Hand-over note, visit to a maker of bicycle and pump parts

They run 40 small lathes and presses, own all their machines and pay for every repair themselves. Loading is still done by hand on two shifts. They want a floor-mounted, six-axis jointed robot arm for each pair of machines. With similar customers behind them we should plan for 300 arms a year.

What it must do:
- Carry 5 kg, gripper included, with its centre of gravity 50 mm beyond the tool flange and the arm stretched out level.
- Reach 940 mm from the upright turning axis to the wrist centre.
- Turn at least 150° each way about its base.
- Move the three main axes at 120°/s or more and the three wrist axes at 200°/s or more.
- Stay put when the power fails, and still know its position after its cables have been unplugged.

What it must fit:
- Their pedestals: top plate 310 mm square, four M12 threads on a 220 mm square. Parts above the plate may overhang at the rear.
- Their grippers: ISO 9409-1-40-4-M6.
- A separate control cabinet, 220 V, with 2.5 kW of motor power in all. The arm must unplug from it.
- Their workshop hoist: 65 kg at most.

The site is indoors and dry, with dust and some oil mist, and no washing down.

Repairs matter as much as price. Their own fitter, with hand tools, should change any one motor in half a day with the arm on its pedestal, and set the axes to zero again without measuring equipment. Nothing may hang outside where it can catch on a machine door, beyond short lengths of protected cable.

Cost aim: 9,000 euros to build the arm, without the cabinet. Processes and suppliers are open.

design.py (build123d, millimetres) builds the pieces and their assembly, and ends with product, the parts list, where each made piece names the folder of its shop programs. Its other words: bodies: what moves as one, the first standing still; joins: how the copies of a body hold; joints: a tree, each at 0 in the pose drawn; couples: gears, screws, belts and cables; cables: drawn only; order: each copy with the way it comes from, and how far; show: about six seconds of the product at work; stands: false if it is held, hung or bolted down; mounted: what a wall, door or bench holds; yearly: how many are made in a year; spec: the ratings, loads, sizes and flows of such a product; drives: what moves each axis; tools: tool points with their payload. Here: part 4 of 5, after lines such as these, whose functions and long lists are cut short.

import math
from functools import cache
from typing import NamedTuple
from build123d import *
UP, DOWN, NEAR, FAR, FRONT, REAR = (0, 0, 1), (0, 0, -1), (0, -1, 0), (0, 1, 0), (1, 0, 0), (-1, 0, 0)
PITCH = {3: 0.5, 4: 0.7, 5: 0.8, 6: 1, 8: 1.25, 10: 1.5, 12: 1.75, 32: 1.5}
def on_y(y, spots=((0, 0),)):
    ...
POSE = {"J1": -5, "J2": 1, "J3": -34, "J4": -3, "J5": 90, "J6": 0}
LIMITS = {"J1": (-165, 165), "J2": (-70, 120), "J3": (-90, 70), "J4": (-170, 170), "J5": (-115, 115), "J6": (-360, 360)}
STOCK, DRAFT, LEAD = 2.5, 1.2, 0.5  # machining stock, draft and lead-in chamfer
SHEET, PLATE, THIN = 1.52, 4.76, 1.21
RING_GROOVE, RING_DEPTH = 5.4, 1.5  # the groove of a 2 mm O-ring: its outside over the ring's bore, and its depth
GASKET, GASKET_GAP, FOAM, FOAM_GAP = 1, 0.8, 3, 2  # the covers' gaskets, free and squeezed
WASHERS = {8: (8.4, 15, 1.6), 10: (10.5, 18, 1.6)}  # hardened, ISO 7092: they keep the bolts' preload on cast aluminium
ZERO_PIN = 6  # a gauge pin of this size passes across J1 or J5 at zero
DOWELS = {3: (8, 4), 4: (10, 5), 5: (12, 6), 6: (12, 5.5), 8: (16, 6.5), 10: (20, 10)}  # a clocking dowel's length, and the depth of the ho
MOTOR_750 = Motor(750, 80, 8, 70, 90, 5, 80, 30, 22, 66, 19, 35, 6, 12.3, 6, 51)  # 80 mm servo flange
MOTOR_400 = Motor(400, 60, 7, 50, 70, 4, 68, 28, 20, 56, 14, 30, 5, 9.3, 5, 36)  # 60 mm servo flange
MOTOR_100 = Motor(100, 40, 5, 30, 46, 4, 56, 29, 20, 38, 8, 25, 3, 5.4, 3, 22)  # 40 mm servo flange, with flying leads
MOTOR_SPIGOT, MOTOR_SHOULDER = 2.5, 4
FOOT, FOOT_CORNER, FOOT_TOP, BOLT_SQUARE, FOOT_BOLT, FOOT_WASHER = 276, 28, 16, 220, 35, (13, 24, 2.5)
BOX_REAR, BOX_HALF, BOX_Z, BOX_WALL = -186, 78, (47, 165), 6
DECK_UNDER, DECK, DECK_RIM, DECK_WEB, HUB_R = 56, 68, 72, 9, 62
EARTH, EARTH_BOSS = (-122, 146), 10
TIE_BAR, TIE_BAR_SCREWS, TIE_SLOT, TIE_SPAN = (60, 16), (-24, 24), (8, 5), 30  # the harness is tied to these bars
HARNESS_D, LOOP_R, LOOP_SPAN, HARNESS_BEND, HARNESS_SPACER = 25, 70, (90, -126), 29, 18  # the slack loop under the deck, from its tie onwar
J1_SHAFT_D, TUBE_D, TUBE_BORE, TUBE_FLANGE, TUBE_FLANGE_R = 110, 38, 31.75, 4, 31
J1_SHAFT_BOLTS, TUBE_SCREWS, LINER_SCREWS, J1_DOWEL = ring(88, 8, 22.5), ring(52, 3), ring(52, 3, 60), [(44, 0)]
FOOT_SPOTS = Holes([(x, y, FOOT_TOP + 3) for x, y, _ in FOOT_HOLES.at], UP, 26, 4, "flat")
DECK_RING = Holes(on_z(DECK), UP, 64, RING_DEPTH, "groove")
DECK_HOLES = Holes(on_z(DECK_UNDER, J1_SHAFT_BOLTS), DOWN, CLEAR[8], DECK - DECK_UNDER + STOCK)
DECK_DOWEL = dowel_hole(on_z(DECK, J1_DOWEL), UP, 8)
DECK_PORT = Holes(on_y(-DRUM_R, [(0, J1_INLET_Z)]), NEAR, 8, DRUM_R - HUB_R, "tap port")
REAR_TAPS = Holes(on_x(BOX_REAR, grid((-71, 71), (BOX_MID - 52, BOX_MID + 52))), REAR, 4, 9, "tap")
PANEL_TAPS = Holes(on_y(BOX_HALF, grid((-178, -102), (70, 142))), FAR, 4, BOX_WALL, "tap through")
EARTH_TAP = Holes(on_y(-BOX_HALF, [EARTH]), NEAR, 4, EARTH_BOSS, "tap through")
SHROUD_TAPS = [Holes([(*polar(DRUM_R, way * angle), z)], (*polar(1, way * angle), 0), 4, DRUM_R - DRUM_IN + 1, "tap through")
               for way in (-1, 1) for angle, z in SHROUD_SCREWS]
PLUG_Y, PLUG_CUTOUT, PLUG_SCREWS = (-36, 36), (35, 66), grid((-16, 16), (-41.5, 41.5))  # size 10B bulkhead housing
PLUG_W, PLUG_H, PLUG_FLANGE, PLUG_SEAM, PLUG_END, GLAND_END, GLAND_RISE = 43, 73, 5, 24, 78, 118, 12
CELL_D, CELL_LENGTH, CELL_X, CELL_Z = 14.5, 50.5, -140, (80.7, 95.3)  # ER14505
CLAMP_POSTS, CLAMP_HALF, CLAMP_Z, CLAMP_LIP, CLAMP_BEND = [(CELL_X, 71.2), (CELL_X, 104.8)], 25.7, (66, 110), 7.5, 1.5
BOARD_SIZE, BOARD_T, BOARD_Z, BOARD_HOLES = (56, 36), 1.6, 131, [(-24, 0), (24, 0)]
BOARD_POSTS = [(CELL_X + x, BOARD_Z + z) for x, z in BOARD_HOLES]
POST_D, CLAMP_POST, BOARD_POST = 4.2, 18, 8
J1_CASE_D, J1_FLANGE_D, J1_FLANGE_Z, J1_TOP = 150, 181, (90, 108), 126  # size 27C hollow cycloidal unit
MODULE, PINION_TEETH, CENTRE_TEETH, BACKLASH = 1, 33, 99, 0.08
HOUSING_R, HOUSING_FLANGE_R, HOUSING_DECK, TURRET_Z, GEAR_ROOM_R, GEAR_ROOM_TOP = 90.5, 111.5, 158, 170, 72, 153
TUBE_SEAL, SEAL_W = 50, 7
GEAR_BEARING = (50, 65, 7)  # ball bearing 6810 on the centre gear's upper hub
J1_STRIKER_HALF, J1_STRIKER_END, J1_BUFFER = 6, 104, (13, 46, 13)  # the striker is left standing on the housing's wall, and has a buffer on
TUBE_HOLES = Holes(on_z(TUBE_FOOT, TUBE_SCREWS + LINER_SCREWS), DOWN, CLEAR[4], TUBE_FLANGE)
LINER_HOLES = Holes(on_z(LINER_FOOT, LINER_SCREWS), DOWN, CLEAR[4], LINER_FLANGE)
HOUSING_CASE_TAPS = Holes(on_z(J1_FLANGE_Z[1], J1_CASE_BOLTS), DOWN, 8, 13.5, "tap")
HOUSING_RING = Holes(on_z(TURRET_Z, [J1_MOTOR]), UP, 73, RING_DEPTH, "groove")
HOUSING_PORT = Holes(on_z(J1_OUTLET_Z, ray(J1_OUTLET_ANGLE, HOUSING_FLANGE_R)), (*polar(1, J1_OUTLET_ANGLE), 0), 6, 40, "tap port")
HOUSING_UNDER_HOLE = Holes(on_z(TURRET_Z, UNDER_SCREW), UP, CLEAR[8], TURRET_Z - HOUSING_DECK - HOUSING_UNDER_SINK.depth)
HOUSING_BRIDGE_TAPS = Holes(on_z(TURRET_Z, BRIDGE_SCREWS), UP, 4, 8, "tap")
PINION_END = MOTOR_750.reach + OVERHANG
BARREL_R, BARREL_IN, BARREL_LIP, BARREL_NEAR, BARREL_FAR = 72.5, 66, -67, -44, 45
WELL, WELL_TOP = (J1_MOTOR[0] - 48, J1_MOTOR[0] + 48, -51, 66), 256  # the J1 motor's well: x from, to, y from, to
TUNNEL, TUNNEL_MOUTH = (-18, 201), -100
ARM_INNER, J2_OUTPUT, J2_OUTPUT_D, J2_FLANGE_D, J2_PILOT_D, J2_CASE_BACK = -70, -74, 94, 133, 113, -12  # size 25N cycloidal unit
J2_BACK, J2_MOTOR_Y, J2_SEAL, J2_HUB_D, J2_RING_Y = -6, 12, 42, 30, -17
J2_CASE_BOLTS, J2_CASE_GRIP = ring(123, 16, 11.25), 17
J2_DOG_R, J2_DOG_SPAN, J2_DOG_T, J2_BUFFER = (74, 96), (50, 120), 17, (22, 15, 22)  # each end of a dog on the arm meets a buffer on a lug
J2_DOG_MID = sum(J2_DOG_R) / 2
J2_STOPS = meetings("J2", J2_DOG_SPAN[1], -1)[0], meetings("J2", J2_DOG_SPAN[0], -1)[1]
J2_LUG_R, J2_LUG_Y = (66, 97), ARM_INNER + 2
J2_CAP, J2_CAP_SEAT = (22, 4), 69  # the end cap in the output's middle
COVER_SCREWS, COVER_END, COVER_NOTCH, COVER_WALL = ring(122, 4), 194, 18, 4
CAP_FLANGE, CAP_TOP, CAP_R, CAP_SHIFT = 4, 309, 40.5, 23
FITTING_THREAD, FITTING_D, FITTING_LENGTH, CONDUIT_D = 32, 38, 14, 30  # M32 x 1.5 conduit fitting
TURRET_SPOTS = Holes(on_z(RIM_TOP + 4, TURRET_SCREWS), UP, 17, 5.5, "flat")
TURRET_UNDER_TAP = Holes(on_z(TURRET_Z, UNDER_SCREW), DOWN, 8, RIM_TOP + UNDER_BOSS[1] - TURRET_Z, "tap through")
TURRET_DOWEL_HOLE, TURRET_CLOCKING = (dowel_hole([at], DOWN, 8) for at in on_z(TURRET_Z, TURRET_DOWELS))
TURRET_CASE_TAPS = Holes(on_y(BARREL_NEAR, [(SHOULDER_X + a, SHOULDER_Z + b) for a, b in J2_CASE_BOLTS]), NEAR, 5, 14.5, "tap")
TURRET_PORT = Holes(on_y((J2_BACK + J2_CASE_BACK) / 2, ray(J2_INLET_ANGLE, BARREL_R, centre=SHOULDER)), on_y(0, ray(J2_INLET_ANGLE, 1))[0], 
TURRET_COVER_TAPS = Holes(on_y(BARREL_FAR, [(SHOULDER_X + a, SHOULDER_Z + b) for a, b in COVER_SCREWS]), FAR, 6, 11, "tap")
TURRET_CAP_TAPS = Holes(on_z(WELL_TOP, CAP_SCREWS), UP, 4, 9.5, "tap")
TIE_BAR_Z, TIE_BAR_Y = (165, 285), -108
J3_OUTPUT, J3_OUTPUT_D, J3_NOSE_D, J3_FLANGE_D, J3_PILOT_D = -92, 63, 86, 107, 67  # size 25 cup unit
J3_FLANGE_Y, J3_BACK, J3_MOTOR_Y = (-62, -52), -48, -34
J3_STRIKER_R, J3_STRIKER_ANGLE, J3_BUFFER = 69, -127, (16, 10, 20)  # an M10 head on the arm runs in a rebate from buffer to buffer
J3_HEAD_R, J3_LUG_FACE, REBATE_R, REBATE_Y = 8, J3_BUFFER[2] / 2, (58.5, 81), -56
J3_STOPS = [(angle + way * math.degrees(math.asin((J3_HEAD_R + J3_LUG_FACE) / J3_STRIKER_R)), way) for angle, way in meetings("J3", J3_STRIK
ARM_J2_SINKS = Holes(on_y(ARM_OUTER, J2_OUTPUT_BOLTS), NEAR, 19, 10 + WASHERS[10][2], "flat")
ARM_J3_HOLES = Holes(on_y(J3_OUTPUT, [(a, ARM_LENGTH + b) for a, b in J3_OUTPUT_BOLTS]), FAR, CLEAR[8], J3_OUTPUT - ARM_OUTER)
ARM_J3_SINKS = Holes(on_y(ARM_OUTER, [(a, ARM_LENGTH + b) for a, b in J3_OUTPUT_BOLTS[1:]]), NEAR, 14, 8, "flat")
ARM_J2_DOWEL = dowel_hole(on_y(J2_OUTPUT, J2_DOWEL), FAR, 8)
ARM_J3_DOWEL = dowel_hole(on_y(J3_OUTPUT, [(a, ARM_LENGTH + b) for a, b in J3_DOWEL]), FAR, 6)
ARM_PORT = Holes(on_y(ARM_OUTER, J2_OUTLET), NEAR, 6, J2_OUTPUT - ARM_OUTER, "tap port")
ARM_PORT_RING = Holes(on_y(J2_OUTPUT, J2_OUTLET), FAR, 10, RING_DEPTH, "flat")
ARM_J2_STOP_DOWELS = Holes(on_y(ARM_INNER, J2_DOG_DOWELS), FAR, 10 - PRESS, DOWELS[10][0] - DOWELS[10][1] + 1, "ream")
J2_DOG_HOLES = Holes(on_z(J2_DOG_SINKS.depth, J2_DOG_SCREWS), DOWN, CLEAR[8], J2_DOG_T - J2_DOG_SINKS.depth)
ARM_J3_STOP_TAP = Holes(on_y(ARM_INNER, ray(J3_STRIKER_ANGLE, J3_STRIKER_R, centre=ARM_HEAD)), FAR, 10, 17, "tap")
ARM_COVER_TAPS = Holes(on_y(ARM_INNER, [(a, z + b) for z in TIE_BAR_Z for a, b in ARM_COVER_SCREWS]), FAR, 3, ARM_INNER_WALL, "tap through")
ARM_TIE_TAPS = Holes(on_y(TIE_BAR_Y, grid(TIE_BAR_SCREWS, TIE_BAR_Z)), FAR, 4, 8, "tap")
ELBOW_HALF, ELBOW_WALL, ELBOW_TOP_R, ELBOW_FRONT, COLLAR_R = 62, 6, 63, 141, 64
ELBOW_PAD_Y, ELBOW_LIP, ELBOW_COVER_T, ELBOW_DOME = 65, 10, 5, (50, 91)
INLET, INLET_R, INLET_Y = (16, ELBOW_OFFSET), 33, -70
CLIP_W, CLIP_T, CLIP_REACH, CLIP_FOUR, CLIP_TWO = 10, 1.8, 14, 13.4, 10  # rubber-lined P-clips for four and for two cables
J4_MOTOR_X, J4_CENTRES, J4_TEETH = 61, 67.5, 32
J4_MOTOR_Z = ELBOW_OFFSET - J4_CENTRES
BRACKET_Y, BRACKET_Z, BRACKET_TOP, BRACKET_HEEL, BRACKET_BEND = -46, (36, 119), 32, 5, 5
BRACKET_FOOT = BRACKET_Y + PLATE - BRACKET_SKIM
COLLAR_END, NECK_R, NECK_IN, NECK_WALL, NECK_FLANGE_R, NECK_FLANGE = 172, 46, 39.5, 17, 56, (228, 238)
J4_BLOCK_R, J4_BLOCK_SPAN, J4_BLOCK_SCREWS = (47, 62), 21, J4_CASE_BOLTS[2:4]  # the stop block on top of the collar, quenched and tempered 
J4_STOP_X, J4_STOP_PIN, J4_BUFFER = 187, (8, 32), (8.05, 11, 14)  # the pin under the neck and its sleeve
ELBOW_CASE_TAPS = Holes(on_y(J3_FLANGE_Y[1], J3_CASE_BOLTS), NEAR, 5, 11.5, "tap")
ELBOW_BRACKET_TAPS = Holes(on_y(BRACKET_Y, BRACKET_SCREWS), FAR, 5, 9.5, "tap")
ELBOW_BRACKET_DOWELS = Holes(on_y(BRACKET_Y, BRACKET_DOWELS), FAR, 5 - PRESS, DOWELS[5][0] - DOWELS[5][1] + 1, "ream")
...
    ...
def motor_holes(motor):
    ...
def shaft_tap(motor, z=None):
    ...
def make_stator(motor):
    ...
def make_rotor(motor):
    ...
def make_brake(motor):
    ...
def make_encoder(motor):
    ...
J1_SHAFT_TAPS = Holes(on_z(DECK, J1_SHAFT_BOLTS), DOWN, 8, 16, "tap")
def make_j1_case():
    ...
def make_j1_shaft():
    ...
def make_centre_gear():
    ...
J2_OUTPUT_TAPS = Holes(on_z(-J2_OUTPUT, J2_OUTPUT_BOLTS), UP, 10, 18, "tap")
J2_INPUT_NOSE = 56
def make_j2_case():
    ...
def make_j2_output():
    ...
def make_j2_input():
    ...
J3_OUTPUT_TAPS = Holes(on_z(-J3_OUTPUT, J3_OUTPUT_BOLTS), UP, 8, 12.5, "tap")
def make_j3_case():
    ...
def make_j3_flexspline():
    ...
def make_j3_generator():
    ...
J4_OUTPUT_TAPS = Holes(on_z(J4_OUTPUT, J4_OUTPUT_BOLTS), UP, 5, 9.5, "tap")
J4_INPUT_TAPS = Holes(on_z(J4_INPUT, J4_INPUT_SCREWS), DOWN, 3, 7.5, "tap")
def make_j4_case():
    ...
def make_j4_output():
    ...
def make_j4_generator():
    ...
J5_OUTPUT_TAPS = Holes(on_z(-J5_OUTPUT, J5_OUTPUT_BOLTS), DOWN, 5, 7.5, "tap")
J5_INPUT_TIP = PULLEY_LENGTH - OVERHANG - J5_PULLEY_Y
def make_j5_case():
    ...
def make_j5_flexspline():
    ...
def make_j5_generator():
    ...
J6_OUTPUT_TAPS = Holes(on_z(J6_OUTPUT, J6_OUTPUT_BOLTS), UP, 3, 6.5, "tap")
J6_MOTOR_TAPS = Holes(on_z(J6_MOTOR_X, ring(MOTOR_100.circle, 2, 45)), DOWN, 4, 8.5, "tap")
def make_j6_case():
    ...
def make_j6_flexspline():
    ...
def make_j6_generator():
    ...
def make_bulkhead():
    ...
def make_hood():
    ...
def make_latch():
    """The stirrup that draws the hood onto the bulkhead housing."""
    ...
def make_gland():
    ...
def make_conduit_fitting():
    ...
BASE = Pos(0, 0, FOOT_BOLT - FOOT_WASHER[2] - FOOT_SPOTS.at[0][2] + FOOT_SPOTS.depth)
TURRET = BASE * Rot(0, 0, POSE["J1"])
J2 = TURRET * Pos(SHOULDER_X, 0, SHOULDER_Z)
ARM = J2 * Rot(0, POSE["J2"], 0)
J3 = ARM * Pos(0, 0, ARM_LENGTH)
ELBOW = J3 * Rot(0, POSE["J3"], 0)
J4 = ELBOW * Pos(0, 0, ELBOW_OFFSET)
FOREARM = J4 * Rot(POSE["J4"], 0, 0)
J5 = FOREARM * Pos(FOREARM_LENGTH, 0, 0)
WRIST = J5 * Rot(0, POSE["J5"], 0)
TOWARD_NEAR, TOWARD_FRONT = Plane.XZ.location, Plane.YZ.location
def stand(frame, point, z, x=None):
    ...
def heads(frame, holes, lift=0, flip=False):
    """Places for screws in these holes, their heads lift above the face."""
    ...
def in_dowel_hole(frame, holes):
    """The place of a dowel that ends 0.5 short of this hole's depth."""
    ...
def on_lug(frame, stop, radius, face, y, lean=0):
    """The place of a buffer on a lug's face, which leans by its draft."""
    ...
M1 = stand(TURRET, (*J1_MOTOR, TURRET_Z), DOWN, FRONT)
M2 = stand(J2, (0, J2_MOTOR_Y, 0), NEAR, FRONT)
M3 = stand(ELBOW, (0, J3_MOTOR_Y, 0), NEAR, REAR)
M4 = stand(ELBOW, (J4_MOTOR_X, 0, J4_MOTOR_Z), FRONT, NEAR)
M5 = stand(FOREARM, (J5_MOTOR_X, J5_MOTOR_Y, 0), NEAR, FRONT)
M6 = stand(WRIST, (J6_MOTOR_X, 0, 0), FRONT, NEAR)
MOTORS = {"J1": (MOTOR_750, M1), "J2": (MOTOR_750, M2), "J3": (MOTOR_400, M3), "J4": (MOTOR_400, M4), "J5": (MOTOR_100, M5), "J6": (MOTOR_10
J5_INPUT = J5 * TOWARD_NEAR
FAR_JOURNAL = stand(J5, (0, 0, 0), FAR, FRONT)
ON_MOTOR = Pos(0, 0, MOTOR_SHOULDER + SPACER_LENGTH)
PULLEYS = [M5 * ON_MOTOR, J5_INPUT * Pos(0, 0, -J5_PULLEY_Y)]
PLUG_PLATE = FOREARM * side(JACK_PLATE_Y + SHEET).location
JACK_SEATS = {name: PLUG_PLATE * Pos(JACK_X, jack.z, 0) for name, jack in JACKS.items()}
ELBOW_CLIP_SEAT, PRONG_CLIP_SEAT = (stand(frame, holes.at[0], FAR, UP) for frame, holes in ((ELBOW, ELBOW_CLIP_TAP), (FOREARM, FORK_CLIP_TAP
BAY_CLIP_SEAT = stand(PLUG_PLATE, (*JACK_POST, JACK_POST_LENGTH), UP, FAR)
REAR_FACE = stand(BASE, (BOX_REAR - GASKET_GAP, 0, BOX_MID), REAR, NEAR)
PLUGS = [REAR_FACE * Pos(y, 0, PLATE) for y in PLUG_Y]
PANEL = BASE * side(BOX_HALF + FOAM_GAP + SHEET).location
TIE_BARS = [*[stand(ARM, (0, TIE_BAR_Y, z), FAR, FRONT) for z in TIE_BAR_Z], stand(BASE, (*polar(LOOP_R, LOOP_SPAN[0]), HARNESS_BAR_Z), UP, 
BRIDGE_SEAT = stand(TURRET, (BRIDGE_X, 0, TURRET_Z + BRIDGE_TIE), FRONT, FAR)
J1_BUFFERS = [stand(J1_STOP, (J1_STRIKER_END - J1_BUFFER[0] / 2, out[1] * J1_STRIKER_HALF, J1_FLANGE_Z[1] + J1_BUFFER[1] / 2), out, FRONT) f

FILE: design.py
J2_BUFFERS = [on_lug(J2, stop, J2_DOG_MID, J2_BUFFER[2], J2_LUG_Y + J2_BUFFER[1] / 2) for stop in J2_STOPS]
J2_DOG = ARM * side(ARM_INNER + J2_DOG_T).location
J3_BUFFERS = [on_lug(ELBOW, stop, J3_STRIKER_R - 1, J3_LUG_FACE, REBATE_Y - 1 - J3_BUFFER[1] / 2, DRAFT) for stop in J3_STOPS]
J4_STRIKER = heads(FOREARM * TOWARD_FRONT, NECK_STOP_HOLE)[0]
EARTH_SEAT = stand(BASE, (EARTH[0], EARTH_BOSS - BOX_HALF, EARTH[1]), FAR, REAR)
SIDES = [FOREARM, FOREARM * Rot(180, 0, 0)]
GREASE_PLUGS = [heads(frame, port, -0.5)[0] for frame, port in ((TURRET, HOUSING_PORT), (TURRET, TURRET_PORT), (ARM, ARM_PORT))]
YELLOW, AMBER = "#f5a11c paint", "#e09a28 plastic"


class Screws(NamedTuple):
    body: str
    standard: str
    d: int
    length: float
    places: list
    finish: str = "blackened steel"


def motor_screws(axis):
    motor, frame = MOTORS[axis]
    return heads(frame, motor_holes(motor), -motor.flange, True)


# Screws in rotors, pulleys, reducers, motor flanges and belt slots go in with thread locker, and the grease plugs with sealant.
# The reducers' bolts are grade 12.9, tightened to what aged A356 bears: M10 to 30 kN and M8 to 18 kN on their washers, M8 to 16 kN at J3.
SCREWS = {
    "Foot bolt": Screws("base", SOCKET, 12, FOOT_BOLT, heads(BASE, FOOT_SPOTS, FOOT_WASHER[2] - FOOT_SPOTS.depth)),
    "J1 shaft bolt": Screws("base", SOCKET, 8, 25, heads(BASE, DECK_HOLES, WASHERS[8][2])),
    "Tube screw": Screws("base", SOCKET, 4, 10, heads(BASE, TUBE_HOLES)[:len(TUBE_SCREWS)]),
    "Liner screw": Screws("base", BUTTON, 4, 16, heads(BASE, LINER_HOLES)),
    "Harness bar screw": Screws("base", BUTTON, 4, 25, [TIE_BARS[2] * Pos(x, 0, 0) * Rot(180, 0, 0) for x in TIE_BAR_SCREWS]),
    "Shroud screw": Screws("base", BUTTON, 4, 8, [heads(BASE, holes, SHEET)[0] for holes in SHROUD_TAPS]),
    "Rear plate screw": Screws("base", SOCKET, 4, 12, heads(BASE, REAR_TAPS, GASKET_GAP + PLATE)),
    "Bulkhead screw": Screws("base", SOCKET, 4, 10, [plug * Pos(x, y, PLUG_FLANGE) for plug in PLUGS for x, y in PLUG_SCREWS], "zinc steel"),
    "Panel screw": Screws("base", BUTTON, 4, 10, heads(BASE, PANEL_TAPS, FOAM_GAP + SHEET)),
    "Earth screw": Screws("base", BUTTON, 4, 16, heads(BASE, EARTH_TAP)),
    "Cell clamp screw": Screws("base", BUTTON, 3, 8, [PANEL * Pos(x, z, CLAMP_POST + SHEET) for x, z in CLAMP_POSTS], "zinc steel"),
    "Board screw": Screws("base", BUTTON, 3, 6, [PANEL * Pos(x, z, BOARD_POST + BOARD_T) for x, z in BOARD_POSTS], "zinc steel"),
    "J1 case bolt": Screws("turret", SOCKET, 8, 30, heads(TURRET, HOUSING_CASE_TAPS, J1_FLANGE_Z[1] - J1_FLANGE_Z[0])),
    "J1 motor screw": Screws("turret", SOCKET, 5, 16, motor_screws("J1")),
    "Pinion screw": Screws("J1 rotor", BUTTON, 6, 16, [M1 * Pos(0, 0, PINION_END + 2)]),
    "Tie bracket screw": Screws("turret", BUTTON, 4, 8, heads(TURRET, HOUSING_BRIDGE_TAPS, SHEET)),
    "Turret bolt": Screws("turret", SOCKET, 8, 22, heads(TURRET, TURRET_SPOTS, WASHERS[8][2] - TURRET_SPOTS.depth), YELLOW),
    "Turret under bolt": Screws("turret", SOCKET, 8, 22, heads(TURRET, TURRET_UNDER_TAP, HOUSING_UNDER_HOLE.depth)),
    "Cap screw": Screws("turret", BUTTON, 4, 12, heads(TURRET, TURRET_CAP_TAPS, GASKET_GAP + CAP_FLANGE), YELLOW),
    "J2 case bolt": Screws("turret", SOCKET, 5, 30, heads(TURRET, TURRET_CASE_TAPS, J2_CASE_GRIP)),
    "J2 motor screw": Screws("turret", SOCKET, 5, 20, motor_screws("J2")),
    "J2 input screw": Screws("J2 rotor", SOCKET, 6, 45, [J2 * TOWARD_NEAR * Pos(0, 0, J2_INPUT_NOSE + 1)]),

    "Shoulder cover screw": Screws("turret", SOCKET, 6, 140, heads(TURRET, TURRET_COVER_TAPS, GASKET_GAP + COVER_END - COVER_NOTCH - BARREL_FAR), YELLOW),
    "J2 output bolt": Screws("upper arm", SOCKET, 10, 55, heads(ARM, ARM_J2_SINKS, WASHERS[10][2] - ARM_J2_SINKS.depth), YELLOW),
    "J2 stop screw": Screws("upper arm", SOCKET, 8, 25, heads(J2_DOG, J2_DOG_HOLES)),
    "J3 stop screw": Screws("upper arm", SOCKET, 10, 16, heads(ARM, ARM_J3_STOP_TAP, WASHERS[10][2])),
    "Tie bar screw": Screws("upper arm", BUTTON, 4, 8, heads(ARM, ARM_TIE_TAPS, SHEET)),
    "Arm cover screw": Screws("upper arm", BUTTON, 3, 6, heads(ARM, ARM_COVER_TAPS, THIN)),
    "J3 output bolt": Screws("upper arm", SOCKET, 8, 35, heads(ARM, ARM_J3_SINKS, -ARM_J3_SINKS.depth), YELLOW),
    "J3 top bolt": Screws("upper arm", BUTTON, 8, 40, heads(ARM, ARM_J3_HOLES, -ARM_J3_HOLES.depth, True)[:1]),
    "J3 case bolt": Screws("elbow", SOCKET, 5, 20, heads(ELBOW, ELBOW_CASE_TAPS, J3_FLANGE_Y[1] - J3_FLANGE_Y[0])),
    "J3 motor screw": Screws("elbow", SOCKET, 4, 14, motor_screws("J3")),
    "J4 motor screw": Screws("elbow", SOCKET, 4, 12, motor_screws("J4")),
    "Bracket screw": Screws("elbow", SOCKET, 5, 12, heads(ELBOW, ELBOW_BRACKET_TAPS, BRACKET_FOOT - BRACKET_Y)),
    "J4 pulley screw": Screws("J4 rotor", BUTTON, 5, 12, [M4 * Pos(0, 0, J4_PULLEY_END + SHEET)]),
    "J4 input screw": Screws("J4 input", SOCKET, 3, 30, heads(J4 * TOWARD_FRONT, J4_DRIVEN_HOLES)),
    "Collar screw": Screws("elbow", SOCKET, 4, 40, heads(J4 * TOWARD_FRONT, COLLAR_HOLES._replace(at=[at for at in COLLAR_HOLES.at if at[:2] not in J4_BLOCK_SCREWS])), YELLOW),
    "J4 block screw": Screws("elbow", SOCKET, 4, 45, heads(J4 * TOWARD_FRONT, J4_BLOCK_HOLES), YELLOW),
    "Elbow clip screw": Screws("elbow", BUTTON, 4, 8, [ELBOW_CLIP_SEAT * Pos(0, 0, CLIP_T)]),
    "Elbow cover screw": Screws("elbow", BUTTON, 4, 12, heads(ELBOW, ELBOW_COVER_TAPS, GASKET_GAP + ELBOW_COVER_T)),
    "Blanking screw": Screws("elbow", SOCKET, 6, 6, heads(ELBOW, TOP_PLUG_TAP)),
    "J4 output bolt": Screws("forearm", SOCKET, 5, 25, heads(FOREARM * TOWARD_FRONT, J4_OUTPUT_TAPS, NECK_WALL)),
    "Sleeve screw": Screws("forearm", BUTTON, 3, 8, heads(FOREARM * TOWARD_FRONT, SLEEVE_HOLES)),
    "Neck screw": Screws("forearm", SOCKET, 5, 20, heads(FOREARM, FORK_NECK_TAPS, NECK_FLANGE_HOLES.depth), YELLOW),
    "J5 case bolt": Screws("forearm", SOCKET, 4, 16, heads(FOREARM, FORK_J5_TAPS, J5_FLANGE_T)),
    "J5 output bolt": Screws("wrist", SOCKET, 5, 12, heads(WRIST, WRIST_J5_HOLES, -WRIST_J5_HOLES.depth, True)),
    "Seat screw": Screws("forearm", BUTTON, 4, 10, heads(FOREARM, FORK_J6_TAPS, SEAT_FLANGE)),
    "J5 motor screw": Screws("forearm", SOCKET, 4, 10, motor_screws("J5")),
    "Motor plate screw": Screws("forearm", BUTTON, 4, 12, heads(FOREARM, LEDGE_TAPS[0], PLATE)),
    "Pulley screw": Screws(None, BUTTON, 3, 8, [place * Pos(0, 0, PULLEY_LENGTH + SHEET) for place in PULLEYS]),
    "Plug plate screw": Screws("forearm", BUTTON, 4, 8, heads(FOREARM, LEDGE_TAPS[1], SHEET)),
    "Forearm clip screw": Screws("forearm", BUTTON, 4, 8, [seat * Pos(0, 0, CLIP_T) for seat in (BAY_CLIP_SEAT, PRONG_CLIP_SEAT)]),
    "Side cover screw": Screws("forearm", SOCKET, 3, 12, [place for frame in SIDES for place in heads(frame, SIDE_SINKS, GASKET_GAP - SIDE_SINKS.depth)]),
    "J6 motor screw": Screws("wrist", SOCKET, 4, 12, motor_screws("J6")),
    "J6 case bolt": Screws("wrist", SOCKET, 4, 16, heads(WRIST, WRIST_J6_TAPS, J6_FLANGE_T)),
    "Tool flange screw": Screws("flange", SOCKET, 3, 16, heads(WRIST * TOWARD_FRONT, TOOL_HOLES)),
}


def screws(name):
    kind = SCREWS[name]
    return [place * make_screw(kind.standard, kind.d, kind.length) for place in kind.places]


if __name__ == "__main__":
    cheek, pulley, side_cover, side_gasket, arm_cover, tie_bar, key = (make() for make in (
        make_pulley_cheek, make_wrist_pulley, make_side_cover, make_side_gasket, make_arm_cover, make_tie_bar, make_key))
    belt_seat = Pos(0, 0, PULLEY_LENGTH - TOOTH_FACE)
    assembly = Compound(children=[
        BASE * make_base(),  # Base-1
        *[place * make_ring(*FOOT_WASHER) for place in heads(BASE, FOOT_SPOTS, -FOOT_SPOTS.depth)],  # Foot washer
        EARTH_SEAT * make_ring(*STAR_WASHER),  # Earth washer-1
        EARTH_SEAT * Pos(0, 0, STAR_WASHER[2]) * make_ring_terminal(),  # Earth terminal-1
        EARTH_SEAT * Pos(0, 0, STAR_WASHER[2] + TERMINAL_T) * make_earth_nut(),  # Earth nut-1
        BASE * make_near_shroud(),  # Near shroud-1
        BASE * make_far_shroud(),  # Far shroud-1
        REAR_FACE * make_connector_plate(),  # Connector plate-1
        REAR_FACE * Pos(0, 0, -GASKET_GAP) * make_plate_gasket(),  # Plate gasket-1
        *[plug * make_bulkhead() for plug in PLUGS],  # Bulkhead housing
        *[plug * make_hood() for plug in PLUGS],  # Plug hood
        *[plug * Rot(0, 0, turn) * make_latch() for plug in PLUGS for turn in (0, 180)],  # Plug latch
        *[plug * Pos(0, GLAND_RISE, 0) * make_gland() for plug in PLUGS],  # Plug gland
        PANEL * make_battery_panel(),  # Battery panel-1
        PANEL * Pos(0, 0, SHEET + FOAM_GAP - FOAM) * make_panel_gasket(),  # Panel gasket-1
        *[PANEL * Pos(x, z, 0) * make_ring(3, POST_D, CLAMP_POST) for x, z in CLAMP_POSTS],  # Clamp standoff
        *[PANEL * Pos(x, z, 0) * make_ring(3, POST_D, BOARD_POST) for x, z in BOARD_POSTS],  # Board standoff
        *[stand(PANEL, (CELL_X - CELL_LENGTH / 2, z, CELL_SEAT), FRONT) * make_pin(CELL_D, CELL_LENGTH, 0.04) for z in CELL_Z],  # Encoder cell
        PANEL * Pos(0, 0, CLAMP_POST) * make_battery_clamp(),  # Battery clamp-1
        PANEL * Pos(CELL_X, sum(CELL_Z) / 2, CLAMP_POST) * make_cell_pad(),  # Cell pad-1
        PANEL * Pos(CELL_X, BOARD_Z, BOARD_POST) * make_battery_board(),  # Battery board-1
        BASE * make_cable_tube(),  # Cable tube-1
        BASE * make_tube_liner(),  # Tube liner-1
        BASE * Pos(0, 0, DECK_UNDER + RING_DEPTH / 2) * make_o_ring(TUBE_D),  # Tube O-ring-1
        *[TIE_BARS[2] * Pos(x, 0, SHEET) * make_ring(4.3, 8, HARNESS_SPACER) for x in TIE_BAR_SCREWS],  # Harness bar spacer
        BASE * Pos(0, 0, DECK - RING_DEPTH / 2) * make_o_ring(DECK_RING.d),  # Deck O-ring-1
        BASE * make_j1_shaft(),  # J1 reducer shaft-1
        in_dowel_hole(BASE, DECK_DOWEL) * make_dowel(8),  # J1 dowel-1
        *[place * make_ring(*WASHERS[8]) for place in heads(BASE, DECK_HOLES)],  # J1 shaft washer
        TURRET * make_j1_case(),  # J1 reducer case-1
        TURRET * make_centre_gear(),  # J1 centre gear-1
        BASE * Pos(0, 0, J1_FLANGE_Z[1] + RING_DEPTH / 2) * make_o_ring(J1_CASE_D),  # J1 O-ring-1
        TURRET * make_gear_housing(),  # Gear housing-1
        TURRET * Pos(0, 0, GEAR_ROOM_TOP) * make_ring(57.6, *GEAR_BEARING[1:], 0, 0.3),  # Gear outer ring-1
        TURRET * Pos(0, 0, GEAR_ROOM_TOP) * make_ring(GEAR_BEARING[0], 57.5, GEAR_BEARING[2], 0.3),  # Gear inner ring-1
        TURRET * Pos(0, 0, TURRET_Z) * make_tie_bracket(),  # Tie bracket-1
        BASE * Pos(0, 0, TURRET_Z - SEAL_W) * make_lip_seal(TUBE_D, TUBE_SEAL),  # Tube seal-1
        *[in_dowel_hole(TURRET, hole) * make_dowel(8) for hole in (TURRET_DOWEL_HOLE, TURRET_CLOCKING)],  # Turret dowel
        *[place * make_buffer(J1_BUFFER) for place in J1_BUFFERS],  # J1 buffer
        heads(BASE, DECK_PORT, -0.5)[0] * make_grease_plug(DECK_PORT.d),  # Inlet plug-1
        *[place * make_grease_plug(HOUSING_PORT.d) for place in GREASE_PLUGS],  # Grease plug
        M1 * Pos(0, 0, RING_DEPTH / 2) * make_o_ring(HOUSING_RING.d),  # J1 motor O-ring-1
        M1 * make_pinion(),  # J1 pinion-1
        M1 * Pos(0, 0, PINION_END) * make_ring(6.6, 22, 2),  # Pinion washer-1
        *[place * make_stator(MOTOR_750) for place in (M1, M2)],  # Stator 750 W
        *[place * make_rotor(MOTOR_750) for place in (M1, M2)],  # Rotor 750 W
        *[place * make_brake(MOTOR_750) for place in (M1, M2)],  # Brake 750 W
        *[place * make_encoder(MOTOR_750) for place in (M1, M2)],  # Encoder 750 W
        TURRET * make_turret(),  # Turret-1
        *[place * make_ring(*WASHERS[8]) for place in heads(TURRET, TURRET_SPOTS, -TURRET_SPOTS.depth)],  # Turret washer
        *[place * make_buffer(J2_BUFFER) for place in J2_BUFFERS],  # J2 buffer
        TURRET * Pos(0, 0, WELL_TOP) * make_cap_gasket(),  # Cap gasket-1
        TURRET * Pos(0, 0, GASKET_GAP) * make_motor_cap(),  # J1 motor cap-1
        stand(J2, (0, BARREL_FAR, 0), FAR, FRONT) * make_shoulder_gasket(),  # Shoulder gasket-1
        stand(J2, (0, GASKET_GAP, 0), FAR, FRONT) * make_shoulder_cover(),  # Shoulder cover-1
        *[stand(frame, on_y(y, [spot])[0], NEAR) * make_conduit_fitting() for frame, y, spot in ((TURRET, TUNNEL_MOUTH, TUNNEL), (ELBOW, INLET_Y, INLET))],  # Conduit fitting
        stand(J2, (0, J2_MOTOR_Y - MOTOR_SHOULDER - SEAL_W, 0), FAR) * make_lip_seal(J2_HUB_D, J2_SEAL),  # J2 seal-1
        stand(J2, (0, J2_RING_Y, 0), FAR) * make_o_ring(J2_PILOT_D - 2 * RING_DEPTH),  # J2 O-ring-1
        J2 * TOWARD_NEAR * make_j2_case(),  # J2 reducer case-1
        J2 * TOWARD_NEAR * make_j2_input(),  # J2 input gear-1
        J2 * TOWARD_NEAR * Pos(0, 0, J2_INPUT_NOSE) * make_ring(6.7, 10, 1),  # Bonded seal-1
        ARM * TOWARD_NEAR * make_j2_output(),  # J2 reducer output-1
        ARM * TOWARD_NEAR * Pos(0, 0, J2_CAP_SEAT) * make_pin(*J2_CAP, 0.02),  # J2 end cap-1
        ARM * make_upper_arm(),  # Upper arm-1
        in_dowel_hole(ARM, ARM_J2_DOWEL) * make_dowel(8),  # J2 dowel-1
        in_dowel_hole(ARM, ARM_J3_DOWEL) * make_dowel(6),  # J3 dowel-1
        *[place * make_ring(*WASHERS[10]) for place in heads(ARM, ARM_J2_SINKS, -ARM_J2_SINKS.depth)],  # J2 output washer
        heads(ARM, ARM_PORT_RING, -RING_DEPTH / 2)[0] * make_o_ring(6),  # Port O-ring-1
        J2_DOG * make_j2_stop_dog(),  # J2 stop dog-1
        *[place * make_dowel(10) for place in heads(ARM, ARM_J2_STOP_DOWELS, -ARM_J2_STOP_DOWELS.depth)],  # J2 stop dowel
        heads(ARM, ARM_J3_STOP_TAP)[0] * make_ring(*WASHERS[10]),  # J3 stop washer-1
        *[stand(ARM, (0, ARM_INNER, z), FAR, FRONT) * arm_cover for z in TIE_BAR_Z],  # Arm cover
        *[place * tie_bar for place in TIE_BARS],  # Tie bar
        *[place * make_cable_tie(CONDUIT_D) for place in TIE_BARS[:2]],  # Cable tie
        *[place * make_cable_tie(HARNESS_D) for place in (TIE_BARS[2], BRIDGE_SEAT)],  # Harness tie
        J3 * TOWARD_NEAR * make_j3_flexspline(),  # J3 flexspline-1
        ELBOW * TOWARD_NEAR * make_j3_case(),  # J3 reducer case-1
        stand(ELBOW, (0, 0, 0), NEAR, REAR) * make_j3_generator(),  # J3 wave generator-1
        stand(ELBOW, (0, J3_FLANGE_Y[1] + RING_DEPTH / 2, 0), FAR) * make_o_ring(J3_PILOT_D),  # J3 O-ring-1
        *[place * make_stator(MOTOR_400) for place in (M3, M4)],  # Stator 400 W
        *[place * make_rotor(MOTOR_400) for place in (M3, M4)],  # Rotor 400 W
        *[place * make_brake(MOTOR_400) for place in (M3, M4)],  # Brake 400 W
        *[place * make_encoder(MOTOR_400) for place in (M3, M4)],  # Encoder 400 W
        ELBOW * make_elbow(),  # Elbow-1
        *[place * make_buffer(J3_BUFFER) for place in J3_BUFFERS],  # J3 buffer
        *[place * make_clip(CLIP_FOUR) for place in (ELBOW_CLIP_SEAT, BAY_CLIP_SEAT)],  # Harness clip
        ELBOW * side(ELBOW_PAD_Y + GASKET).location * make_elbow_gasket(),  # Elbow gasket-1
        ELBOW * Pos(0, GASKET_GAP, 0) * make_elbow_cover(),  # Elbow cover-1
        ELBOW * make_motor_bracket(),  # J4 motor bracket-1
        *[place * make_dowel(5) for place in heads(ELBOW, ELBOW_BRACKET_DOWELS, -ELBOW_BRACKET_DOWELS.depth)],  # Bracket dowel
        M4 * make_j4_motor_pulley(),  # J4 motor pulley-1
        M4 * Pos(0, 0, J4_PULLEY_END) * make_j4_pulley_cheek(),  # J4 pulley cheek-1
        stand(ELBOW, (J4_BELT_X, 0, J4_MOTOR_Z), FRONT, UP) * make_belt(J4_PULLEY_R, J4_CENTRES),  # J4 belt-1
        J4 * TOWARD_FRONT * make_j4_input_pulley(),  # J4 input pulley-1
        J4 * TOWARD_FRONT * make_j4_generator(),  # J4 wave generator-1
        J4 * TOWARD_FRONT * make_j4_case(),  # J4 reducer case-1
        J4 * TOWARD_FRONT * make_collar(),  # J4 collar-1
        J4 * TOWARD_FRONT * make_j4_stop_block(),  # J4 stop block-1
        in_dowel_hole(J4 * TOWARD_FRONT, J4_BLOCK_DOWEL_HOLE) * make_dowel(5),  # J4 block dowel-1
        J4_STRIKER * Pos(0, 0, -NECK_STOP_HOLE.depth) * make_pin(*J4_STOP_PIN),  # J4 stop pin-1
        J4_STRIKER * make_ring(*J4_BUFFER),  # J4 buffer-1
        in_dowel_hole(FOREARM * TOWARD_FRONT, NECK_J4_DOWEL) * make_dowel(5),  # J4 dowel-1
        in_dowel_hole(FOREARM, FORK_NECK_DOWEL) * make_dowel(5),  # Neck dowel-1
        FOREARM * TOWARD_FRONT * make_j4_output(),  # J4 reducer output-1
        FOREARM * TOWARD_FRONT * make_neck(),  # Neck-1
        FOREARM * TOWARD_FRONT * make_cable_sleeve(),  # Cable sleeve-1
        FOREARM * make_forearm(),  # Forearm-1
        *[place * make_blanking_plug(FORK_ACCESS.d) for place in heads(FOREARM, FORK_ACCESS)],  # Access plug
        heads(FOREARM, FORK_ZERO)[0] * make_blanking_plug(ZERO_PIN),  # Zero plug-1
        *[place * side(-FORK_HALF).location * side_gasket for place in SIDES],  # Side gasket
        *[place * Pos(0, -GASKET_GAP, 0) * side_cover for place in SIDES],  # Side cover
        PLUG_PLATE * make_plug_plate(),  # Plug plate-1
        PLUG_PLATE * Pos(*JACK_POST, 0) * make_ring(4, JACK_POST_D, JACK_POST_LENGTH),  # Clip standoff-1
        JACK_SEATS["J5 power"] * make_jack(JACKS["J5 power"]),  # J5 power jack-1
        JACK_SEATS["J5 power"] * make_motor_plug(JACKS["J5 power"]),  # J5 power plug-1
        JACK_SEATS["J5 encoder"] * make_jack(JACKS["J5 encoder"]),  # J5 encoder jack-1
        JACK_SEATS["J5 encoder"] * make_motor_plug(JACKS["J5 encoder"]),  # J5 encoder plug-1
        JACK_SEATS["J6 power"] * make_jack(JACKS["J6 power"]),  # J6 power jack-1
        JACK_SEATS["J6 power"] * make_motor_plug(JACKS["J6 power"]),  # J6 power plug-1
        JACK_SEATS["J6 encoder"] * make_jack(JACKS["J6 encoder"]),  # J6 encoder jack-1
        JACK_SEATS["J6 encoder"] * make_motor_plug(JACKS["J6 encoder"]),  # J6 encoder plug-1
        PRONG_CLIP_SEAT * make_clip(CLIP_TWO),  # Lead clip-1
        *[place * make_stator(MOTOR_100) for place in (M5, M6)],  # Stator 100 W
        *[place * make_rotor(MOTOR_100) for place in (M5, M6)],  # Rotor 100 W
        *[place * make_brake(MOTOR_100) for place in (M5, M6)],  # Brake 100 W
        *[place * make_encoder(MOTOR_100) for place in (M5, M6)],  # Encoder 100 W
        M5 * make_motor_plate(),  # Motor plate-1
        M5 * Pos(0, 0, MOTOR_SHOULDER) * make_spacer(),  # Spacer-1
        *[place * pulley for place in PULLEYS],  # Wrist pulley
        *[place * Pos(0, 0, PULLEY_LENGTH) * cheek for place in PULLEYS],  # Pulley cheek
        M5 * ON_MOTOR * belt_seat * make_belt(WRIST_PULLEY_R, J5_CENTRES),  # J5 belt-1
        J5_INPUT * make_j5_case(),  # J5 reducer case-1
        J5_INPUT * make_j5_generator(),  # J5 wave generator-1
        WRIST * TOWARD_NEAR * make_j5_flexspline(),  # J5 flexspline-1
        WRIST * make_wrist_body(),  # Wrist body-1
        in_dowel_hole(WRIST, WRIST_DOWEL) * make_dowel(4),  # J5 dowel-1
        FAR_JOURNAL * Pos(0, 0, SUPPORT_Y) * make_ring(39.1, SUPPORT[1], SUPPORT[2], 0, 0.3),  # Support outer ring-1
        FAR_JOURNAL * Pos(0, 0, SUPPORT_Y) * make_ring(SUPPORT[0], 39, SUPPORT[2], 0.3),  # Support inner ring-1
        FAR_JOURNAL * make_bearing_seat(),  # Bearing seat-1
        FAR_JOURNAL * make_seat_liner(),  # Seat liner-1
        WRIST * make_lead_tie(),  # Lead tie-1
        *[place * Pos(0, 0, MOTOR_KEY) * key for place in (M5, M6)],  # Shaft key
        WRIST * TOWARD_FRONT * make_j6_case(),  # J6 reducer case-1
        stand(WRIST, (0, 0, 0), FRONT, NEAR) * make_j6_generator(),  # J6 wave generator-1
        in_dowel_hole(WRIST * TOWARD_FRONT, TOOL_DOWEL) * make_dowel(3),  # J6 dowel-1
        WRIST * TOWARD_FRONT * make_j6_flexspline(),  # J6 flexspline-1
        WRIST * TOWARD_FRONT * make_tool_flange(),  # Tool flange-1
        *screws("Foot bolt"),  # Foot bolt
        *screws("J1 shaft bolt"),  # J1 shaft bolt
        *screws("Tube screw"),  # Tube screw
        *screws("Liner screw"),  # Liner screw
        *screws("Harness bar screw"),  # Harness bar screw

        *screws("Shroud screw"),  # Shroud screw
        *screws("Rear plate screw"),  # Rear plate screw
        *screws("Bulkhead screw"),  # Bulkhead screw
        *screws("Panel screw"),  # Panel screw
        *screws("Earth screw"),  # Earth screw
        *screws("Cell clamp screw"),  # Cell clamp screw
        *screws("Board screw"),  # Board screw
        *screws("J1 case bolt"),  # J1 case bolt
        *screws("J1 motor screw"),  # J1 motor screw
        *screws("Pinion screw"),  # Pinion screw
        *screws("Turret bolt"),  # Turret bolt
        *screws("Turret under bolt"),  # Turret under bolt
        *screws("Tie bracket screw"),  # Tie bracket screw
        *screws("Cap screw"),  # Cap screw
        *screws("J2 case bolt"),  # J2 case bolt
        *screws("J2 motor screw"),  # J2 motor screw
        *screws("J2 input screw"),  # J2 input screw
        *screws("Shoulder cover screw"),  # Shoulder cover screw
        *screws("J2 output bolt"),  # J2 output bolt
        *screws("J2 stop screw"),  # J2 stop screw
        *screws("J3 stop screw"),  # J3 stop screw
        *screws("Tie bar screw"),  # Tie bar screw
        *screws("Arm cover screw"),  # Arm cover screw
        *screws("J3 output bolt"),  # J3 output bolt
        *screws("J3 top bolt"),  # J3 top bolt
        *screws("J3 case bolt"),  # J3 case bolt
        *screws("J3 motor screw"),  # J3 motor screw
        *screws("J4 motor screw"),  # J4 motor screw
        *screws("Bracket screw"),  # Bracket screw
        *screws("J4 pulley screw"),  # J4 pulley screw
        *screws("J4 input screw"),  # J4 input screw
        *screws("Collar screw"),  # Collar screw
        *screws("J4 block screw"),  # J4 block screw
        *screws("Elbow clip screw"),  # Elbow clip screw
        *screws("Elbow cover screw"),  # Elbow cover screw
        *screws("Blanking screw"),  # Blanking screw
        *screws("J4 output bolt"),  # J4 output bolt
        *screws("Sleeve screw"),  # Sleeve screw
        *screws("Neck screw"),  # Neck screw
        *screws("J5 case bolt"),  # J5 case bolt
        *screws("J5 output bolt"),  # J5 output bolt
        *screws("Seat screw"),  # Seat screw
        *screws("J5 motor screw"),  # J5 motor screw
        *screws("Motor plate screw"),  # Motor plate screw
        *screws("Pulley screw"),  # Pulley screw
        *screws("Plug plate screw"),  # Plug plate screw
        *screws("Forearm clip screw"),  # Forearm clip screw
        *screws("J6 motor screw"),  # J6 motor screw
        *screws("Side cover screw"),  # Side cover screw
        *screws("J6 case bolt"),  # J6 case bolt
        *screws("Tool flange screw"),  # Tool flange screw
    ])


# ================================================================ the product
def spot(frame, point=(0, 0, 0)):
    return [round(v, 3) for v in (frame * Pos(*point)).position]


def way(frame, direction):
    return [round(v, 5) for v in ((frame * Pos(*direction)).position - frame.position).normalized()]


def threads(*groups):
    return [{"male": False, "d": h.d, "pitch": PITCH[h.d], "from": list(p), "to": list(Vector(p) - Vector(h.out) * h.depth)} for h in groups for p in h.at]


def made(name, material, finish):
    return {name: {"folder": name.lower().replace(" ", "_"), "material": material, "finish": finish}}


def unit(bought, parts):
    """The parts of one bought unit: name, then grams, finish and tapped holes."""
    return {name: {"bought": bought, "grams": grams, "finish": finish, **({"threads": threads(*holes)} if holes else {})} for name, (grams, finish, *holes) in parts.items()}


def servo(motor, grams):
    return unit(f"AC servo motor {motor.watts} W 220 V 3000 rpm, with shaft oil seal, 24 V brake and 17-bit multi-turn absolute encoder"
                + ", on torsion-rated flying leads" * (motor is MOTOR_100), {
        f"Stator {motor.watts} W": (round(0.57 * grams), "black paint"), f"Rotor {motor.watts} W": (round(0.2 * grams), "steel", shaft_tap(motor)),
        f"Brake {motor.watts} W": (round(0.18 * grams), "dark grey paint"), f"Encoder {motor.watts} W": (round(0.05 * grams), "#b3261e plastic")})


def copies(name, *numbers):
    return [f"{name}-{k}" for k in numbers or range(1, len(SCREWS[name].places) + 1)]


def one(*names):
    return [f"{name}-1" for name in names]


def both(*names):
    return [copy for name in names for copy in copies(name, 1, 2)]


def under(name, screw):
    """One copy for each screw of that name."""
    return copies(name, *range(1, len(SCREWS[screw].places) + 1))


def motor_parts(axis, parts=("Stator", "Brake", "Encoder")):
    return [f"{part} {MOTORS[axis][0].watts} W-{2 if axis in ('J2', 'J4', 'J6') else 1}" for part in parts]


def rotor(axis):
    return motor_parts(axis, ["Rotor"])


def connector(name):
    return one(f"{name} jack", f"{name} plug")


def pulley_parts(k):
    return [f"{name}-{k}" for name in ("Wrist pulley", "Pulley cheek", "Pulley screw")]


CAST, BAR, SHEET_STEEL = "aluminium A356", "aluminium 6061-T6", "steel DC01"
PIECES = {}
# The foundry delivers the six links in temper T6, 165 MPa yield at the least; the covers stay as cast.
LINKS, TEMPER = ("Base", "Turret", "Upper arm", "Elbow", "Forearm", "Wrist body"), "T6: solution treated at 540 C, quenched, aged at 155 C"
for casting in (*LINKS, "J1 motor cap", "Shoulder cover", "Elbow cover", "Side cover"):
    PIECES |= made(casting, CAST, YELLOW)
for panel in ("Near shroud", "Far shroud", "Connector plate", "Battery panel", "Arm cover"):
    PIECES |= made(panel, SHEET_STEEL, YELLOW)
for bracket in ("Battery clamp", "Tie bar", "Tie bracket", "J4 motor bracket", "Motor plate", "Plug plate", "Pulley cheek", "J4 pulley cheek"):
    PIECES |= made(bracket, SHEET_STEEL, "zinc steel")
for turned in ("Gear housing", "J4 motor pulley", "J4 input pulley", "Wrist pulley", "Bearing seat"):
    PIECES |= made(turned, BAR, "aluminium")
PIECES |= made("J4 collar", BAR, YELLOW) | made("Neck", BAR, YELLOW) | made("Cable sleeve", "acetal (POM)", "white plastic") | made("Battery board", "FR4", "green plastic")
PIECES |= made("Cable tube", "steel C45", "blackened steel") | made("Tool flange", "steel C45", "blackened steel") | made("Tube liner", "acetal (POM)", "white plastic")
PIECES |= made("Seat liner", "acetal (POM)", "white plastic") | made("Spacer", "steel C45", "steel") | made("J1 pinion", "case-hardening steel 16MnCr5", "steel")
PIECES |= made("J2 stop dog", BAR, YELLOW) | made("J4 stop block", "alloy steel 42CrMo4", YELLOW) | made("Panel gasket", "foam", "black rubber")
for sheet in ("Plate gasket", "Cap gasket", "Shoulder gasket", "Elbow gasket", "Side gasket"):
    PIECES |= made(sheet, "rubber NBR", "black rubber")
PIECES |= servo(MOTOR_750, 3000) | servo(MOTOR_400, 1700) | servo(MOTOR_100, 600)
PIECES |= unit("hollow cycloidal reducer size 27C, 36.57:1, with centre gear and angular-contact main bearings", {
    "J1 reducer case": (3600, "steel"), "J1 reducer shaft": (4100, "steel", J1_SHAFT_TAPS), "J1 centre gear": (800, "steel")})
PIECES |= unit("cycloidal reducer size 25N, 126:1, with input gear and angular-contact main bearings", {
    "J2 reducer case": (1500, "steel"), "J2 reducer output": (2100, "steel", J2_OUTPUT_TAPS), "J2 input gear": (200, "steel")})
PIECES |= unit("strain wave reducer size 25, 100:1, sealed cup unit with keyed hollow input and crossed roller bearing", {
    "J3 reducer case": (820, "steel"), "J3 flexspline": (480, "steel", J3_OUTPUT_TAPS), "J3 wave generator": (200, "steel")})
PIECES |= unit("strain wave reducer size 25, 80:1, sealed hollow hat unit with crossed roller bearing", {
    "J4 reducer case": (600, "steel"), "J4 reducer output": (500, "steel", J4_OUTPUT_TAPS), "J4 wave generator": (340, "steel", J4_INPUT_TAPS)})
PIECES |= unit("strain wave reducer size 17, 80:1, sealed flat unit with input shaft and crossed roller bearing", {
    "J5 reducer case": (310, "steel"), "J5 flexspline": (160, "steel", J5_OUTPUT_TAPS), "J5 wave generator": (80, "steel", shaft_tap(MOTOR_100, J5_INPUT_TIP))})
PIECES |= unit("strain wave reducer size 14, 50:1, sealed cup unit with motor flange, keyed hollow input and crossed roller bearing", {
    "J6 reducer case": (360, "chrome", J6_MOTOR_TAPS), "J6 flexspline": (140, "steel", J6_OUTPUT_TAPS), "J6 wave generator": (60, "steel")})
PIECES |= unit("heavy-duty connector size 10B, 42 poles, 250 V 10 A, with coding pins, flange gasket, hood, two latches and M32 gland", {
    "Bulkhead housing": (130, "#85878a paint"), "Plug hood": (190, "#85878a paint"), "Plug latch": (18, "zinc steel"), "Plug gland": (70, "chrome")})
PIECES |= unit("ball bearing 6807-2RS, 35 x 47 x 7", {"Support outer ring": (18, "steel"), "Support inner ring": (11, "steel")})
PIECES |= unit("ball bearing 6810, 50 x 65 x 7", {"Gear outer ring": (30, "steel"), "Gear inner ring": (22, "steel")})
for name, jack in JACKS.items():
    kind, finish = ("power connector, 6 poles, 250 V 5 A", "white plastic") if jack.size == POWER_JACK else ("signal connector, 8 poles, 50 V 1 A", "black plastic")
    PIECES |= unit(f"snap-in panel {kind}, key {'X' if jack.key < 0 else 'Y'}, with latching plug", {f"{name} jack": (2, finish), f"{name} plug": (2, finish)})
PIECES |= {
    "Clamp standoff": {"bought": f"STANDOFF M3x{CLAMP_POST}"}, "Board standoff": {"bought": f"STANDOFF M3x{BOARD_POST}"}, "Clip standoff": {"bought": f"STANDOFF M4x{JACK_POST_LENGTH}"},
    "Foot washer": {"bought": "ISO7089 M12"}, "Earth nut": {"bought": "ISO4032 M4"}, "Grease plug": {"bought": "ISO4026 M6x6"}, "Inlet plug": {"bought": "ISO4026 M8x8"},
    "J4 stop pin": {"bought": "ISO2338 {}x{}".format(*J4_STOP_PIN)},
    "J4 buffer": {"bought": "urethane bush 8 x 11 x 14, 60 Shore D", "material": "polyurethane rubber", "finish": AMBER, "grams": 0.8},
    "Harness clip": {"bought": "rubber-lined P-clip 13 mm, for M4", "material": "steel", "finish": "zinc steel", "grams": 4},
    "Lead clip": {"bought": "rubber-lined P-clip 10 mm, for M4", "material": "steel", "finish": "zinc steel", "grams": 3},
    "Access plug": {"bought": "push-in blanking plug for a 10 mm hole", "material": "LDPE", "finish": "#f5a11c plastic", "grams": 0.4},
    "Zero plug": {"bought": "push-in blanking plug for a 6 mm hole", "material": "LDPE", "finish": "#f5a11c plastic", "grams": 0.2},
    "Deck O-ring": {"bought": f"ORING {DECK_RING.d}x2"}, "J1 motor O-ring": {"bought": f"ORING {HOUSING_RING.d}x2"},
    "Tube O-ring": {"bought": f"ORING {TUBE_D}x2"}, "J1 O-ring": {"bought": f"ORING {J1_CASE_D}x2"},
    "J2 O-ring": {"bought": f"ORING {J2_PILOT_D - 2 * RING_DEPTH:g}x2"}, "Port O-ring": {"bought": "ORING 6x2"}, "J3 O-ring": {"bought": f"ORING {J3_PILOT_D}x2"},
    "Tube seal": {"bought": "radial shaft seal 38 x 50 x 7, NBR", "material": "rubber NBR", "finish": "black rubber", "grams": 12},
    "J2 seal": {"bought": "radial shaft seal 30 x 42 x 7, NBR", "material": "rubber NBR", "finish": "black rubber", "grams": 9},
    "J2 end cap": {"bought": "end cap seal 22 x 4, NBR", "material": "rubber NBR", "finish": "black rubber", "grams": 4},
    "Bonded seal": {"bought": "bonded sealing washer 6.7 x 10 x 1, steel with NBR lip", "material": "steel", "finish": "zinc steel", "grams": 0.3},
    "Earth washer": {"bought": "serrated lock washer DIN 6798 A 4.3", "material": "steel", "finish": "zinc steel", "grams": 0.2},
    "Earth terminal": {"bought": "crimp ring terminal M4 for 1.5 mm2", "material": "copper", "finish": "zinc steel", "grams": 1},
    "Harness bar spacer": {"bought": f"plain spacer 4.3 x 8 x {HARNESS_SPACER}", "material": "steel", "finish": "zinc steel", "grams": 5},
    "Cable tie": {"bought": "cable tie 4.8 x 200", "material": "PA66", "finish": "black plastic", "grams": 1},
    "Harness tie": {"bought": "cable tie 4.8 x 160", "material": "PA66", "finish": "black plastic", "grams": 1},
    "Lead tie": {"bought": "heat-stabilised cable tie 3.6 x 200", "material": "PA66", "finish": "black plastic", "grams": 0.7},
    "Cell pad": {"bought": "self-adhesive EPDM foam pad 44 x 28 x 3", "material": "EPDM foam", "finish": "black rubber", "grams": 0.5},
    "Pinion washer": {"bought": "extra large washer ISO 7094 M6", "material": "steel", "finish": "blackened steel", "grams": 5},
    "Shaft key": {"bought": "parallel key DIN 6885 A 3 x 3 x 10", "material": "steel", "finish": "steel", "grams": 0.7},
    "Encoder cell": {"bought": "lithium thionyl chloride primary cell ER14505 3.6 V with leads and plug", "finish": "#1f66b3 plastic", "grams": 19},
    "Conduit fitting": {"bought": "straight conduit fitting M32 x 1.5 for 30 mm corrugated conduit", "material": "PA6", "finish": "black plastic", "grams": 14,
                        "threads": [{"male": True, "d": FITTING_THREAD, "pitch": PITCH[FITTING_THREAD], "from": [0, 0, 0], "to": [0, 0, -10]}]},
}
for axis, teeth, centres in (("J4", J4_TEETH, J4_CENTRES), ("J5", WRIST_TEETH, J5_CENTRES)):
    PIECES[f"{axis} belt"] = {"bought": f"toothed belt HTD {2 * centres + teeth * BELT_PITCH:.0f}-5M-{BELT_W}", "material": "rubber CR", "finish": "black rubber", "grams": 12}
for axis, size in (("J1", J1_BUFFER), ("J2", J2_BUFFER), ("J3", J3_BUFFER)):
    PIECES[f"{axis} buffer"] = {"bought": "urethane damper block {} x {} x {}, 60 Shore D".format(*size), "material": "polyurethane rubber", "finish": AMBER, "grams": round(math.prod(size) * 0.0012, 1)}
for name, d in (("Turret", 8), ("J1", 8), ("J2", 8), ("J2 stop", 10), ("J3", 6), ("J4", 5), ("J4 block", 5), ("Bracket", 5), ("Neck", 5), ("J5", 4), ("J6", 3)):
    PIECES[f"{name} dowel"] = {"bought": f"ISO2338 {d}x{DOWELS[d][0]}"}
for name, d, finish in (("J1 shaft", 8, "blackened steel"), ("Turret", 8, YELLOW), ("J2 output", 10, YELLOW), ("J3 stop", 10, "blackened steel")):
    PIECES[f"{name} washer"] = {"bought": f"hardened washer ISO 7092 M{d}, 300 HV", "material": "steel C45", "finish": finish, "grams": round(0.2 * d, 1)}
PIECES |= {name: {"bought": f"{s.standard} M{s.d}x{s.length}", "finish": s.finish} for name, s in SCREWS.items()}

BODIES = {
    "base": one("Base"),
    "turret": one("Turret", "Gear housing", "Gear outer ring", "Tie bracket", "J1 reducer case", "J1 O-ring", "J1 motor O-ring", "Tube seal", "J1 motor cap", "Cap gasket",
                  "Shoulder cover", "Shoulder gasket", "Conduit fitting", "J2 seal", "J2 O-ring", "J2 reducer case")
    + both("Turret dowel", "J1 buffer", "J2 buffer") + both("Grease plug") + copies("Harness tie", 2) + under("Turret washer", "Turret bolt") + motor_parts("J1") + motor_parts("J2"),
    "J1 input": one("J1 centre gear", "Gear inner ring"),
    "J1 rotor": rotor("J1") + one("J1 pinion", "Pinion washer"),
    "J2 rotor": rotor("J2") + one("J2 input gear", "Bonded seal"),
    "upper arm": one("Upper arm", "J2 reducer output", "J2 end cap", "J2 dowel", "Port O-ring", "J2 stop dog", "J3 stop washer", "J3 flexspline", "J3 dowel")
    + both("Arm cover", "Tie bar", "Cable tie", "J2 stop dowel") + copies("Grease plug", 3) + under("J2 output washer", "J2 output bolt"),
    "elbow": one("Elbow", "Elbow cover", "Elbow gasket", "Harness clip", "J3 reducer case", "J3 O-ring", "J4 motor bracket", "J4 belt", "J4 reducer case", "J4 collar", "J4 stop block", "J4 block dowel")
    + both("J3 buffer", "Bracket dowel") + copies("Conduit fitting", 2) + motor_parts("J3") + motor_parts("J4"),
    "J3 rotor": rotor("J3") + one("J3 wave generator"),
    "J4 rotor": rotor("J4") + one("J4 motor pulley", "J4 pulley cheek"),
    "J4 input": one("J4 wave generator", "J4 input pulley"),
    "forearm": one("Forearm", "Neck", "Neck dowel", "Cable sleeve", "J4 reducer output", "J4 dowel", "J4 stop pin", "J4 buffer", "Motor plate", "J5 belt", "J5 reducer case",
                   "Bearing seat", "Seat liner", "Support inner ring", "Plug plate", "Clip standoff", "Lead clip", "Zero plug")
    + both("Side cover", "Side gasket") + copies("Harness clip", 2) + [copy for name in JACKS for copy in connector(name)] + under("Access plug", "J4 output bolt") + motor_parts("J5"),
    "J5 rotor": rotor("J5") + one("Shaft key", "Spacer") + pulley_parts(1),
    "J5 input": one("J5 wave generator") + pulley_parts(2),
    "wrist": one("Wrist body", "J5 flexspline", "J5 dowel", "Support outer ring", "J6 reducer case", "Lead tie") + motor_parts("J6"),
    "J6 rotor": rotor("J6") + copies("Shaft key", 2) + one("J6 wave generator"),
    "flange": one("Tool flange", "J6 flexspline", "J6 dowel"),
}
for name, kind in SCREWS.items():
    if kind.body:
        BODIES[kind.body] += copies(name)


def hinge(name, on, moves, frame, point, axis):
    """An axis has the controller's range; J1 to J4 also meet a buffered hard stop a degree beyond it."""
    limits = {"range": [limit - POSE[name] for limit in LIMITS[name]]} if name in LIMITS else {}
    return {"name": name, "type": "hinge", "on": on, "moves": moves, "at": spot(frame, point), "axis": way(frame, axis), **limits}


JOINTS = [
    hinge("J1", "base", "turret", BASE, (0, 0, sum(J1_FLANGE_Z) / 2), UP),
    hinge("J2", "turret", "upper arm", J2, (0, BARREL_NEAR, 0), FAR),
    hinge("J3", "upper arm", "elbow", J3, (0, ARM_INNER, 0), FAR),
    hinge("J4", "elbow", "forearm", J4, (COLLAR_SEAT, 0, 0), FRONT),
    hinge("J5", "forearm", "wrist", J5, (0, 0, 0), FAR),
    hinge("J6", "wrist", "flange", WRIST, (TOOL_BACK, 0, 0), FRONT),
    hinge("J1 input", "turret", "J1 input", TURRET, (0, 0, J1_TOP), UP),
    hinge("J1 rotor", "turret", "J1 rotor", M1, (0, 0, 0), DOWN),
    hinge("J2 rotor", "turret", "J2 rotor", M2, (0, 0, 0), DOWN),
    hinge("J3 rotor", "elbow", "J3 rotor", M3, (0, 0, 0), DOWN),
    hinge("J4 input", "elbow", "J4 input", J4, (ELBOW_FRONT, 0, 0), FRONT),
    hinge("J4 rotor", "elbow", "J4 rotor", M4, (0, 0, 0), UP),
    hinge("J5 input", "forearm", "J5 input", J5, (0, J5_PULLEY_Y, 0), FAR),
    hinge("J5 rotor", "forearm", "J5 rotor", M5, (0, 0, 0), DOWN),
    hinge("J6 rotor", "wrist", "J6 rotor", M6, (0, 0, 0), UP),
]
COUPLES = [
    {"follows": "J1 input", "drive": "J1", "ratio": -36.57, "between": one("J1 centre gear", "J1 reducer shaft"), "unit": True},
    {"follows": "J1 rotor", "drive": "J1 input", "ratio": -CENTRE_TEETH / PINION_TEETH, "between": one("J1 pinion", "J1 centre gear")},
    {"follows": "J2 rotor", "drive": "J2", "ratio": 126, "between": one("J2 input gear", "J2 reducer output"), "unit": True},
    {"follows": "J3 rotor", "drive": "J3", "ratio": 100, "between": one("J3 wave generator", "J3 flexspline"), "unit": True},
    {"follows": "J4 input", "drive": "J4", "ratio": 81, "between": one("J4 wave generator", "J4 reducer output"), "unit": True},  # the ring gear is the output: one more than 80
    {"follows": "J4 rotor", "drive": "J4 input", "between": one("J4 motor pulley", "J4 input pulley"), "belt": "J4 belt-1"},
    {"follows": "J5 input", "drive": "J5", "ratio": -80, "between": one("J5 wave generator", "J5 flexspline"), "unit": True},
    {"follows": "J5 rotor", "drive": "J5 input", "between": copies("Wrist pulley", 1, 2), "belt": "J5 belt-1"},
    {"follows": "J6 rotor", "drive": "J6", "ratio": -50, "between": one("J6 wave generator", "J6 flexspline"), "unit": True},
]
# Rated and peak: the motor's torque through the gearing (cycloidal 80%, strain wave 65%), or the reducer's limit where that is lower.
# J4's sealed hollow unit takes 0.85 N m to turn at full speed; its rating is what the motor's 1.27 N m give over that.
DRIVES = [{"joint": axis, "by": motor_parts(axis, ["Stator", "Rotor"]), "rated": rated, "peak": peak, "speed": speed, "brake": True}
          for axis, rated, peak, speed in (("J1", 205, 600, 150), ("J2", 240, 612, 142), ("J3", 82, 204, 180), ("J4", 33, 100, 220), ("J5", 16, 43, 225), ("J6", 7, 23, 360))]
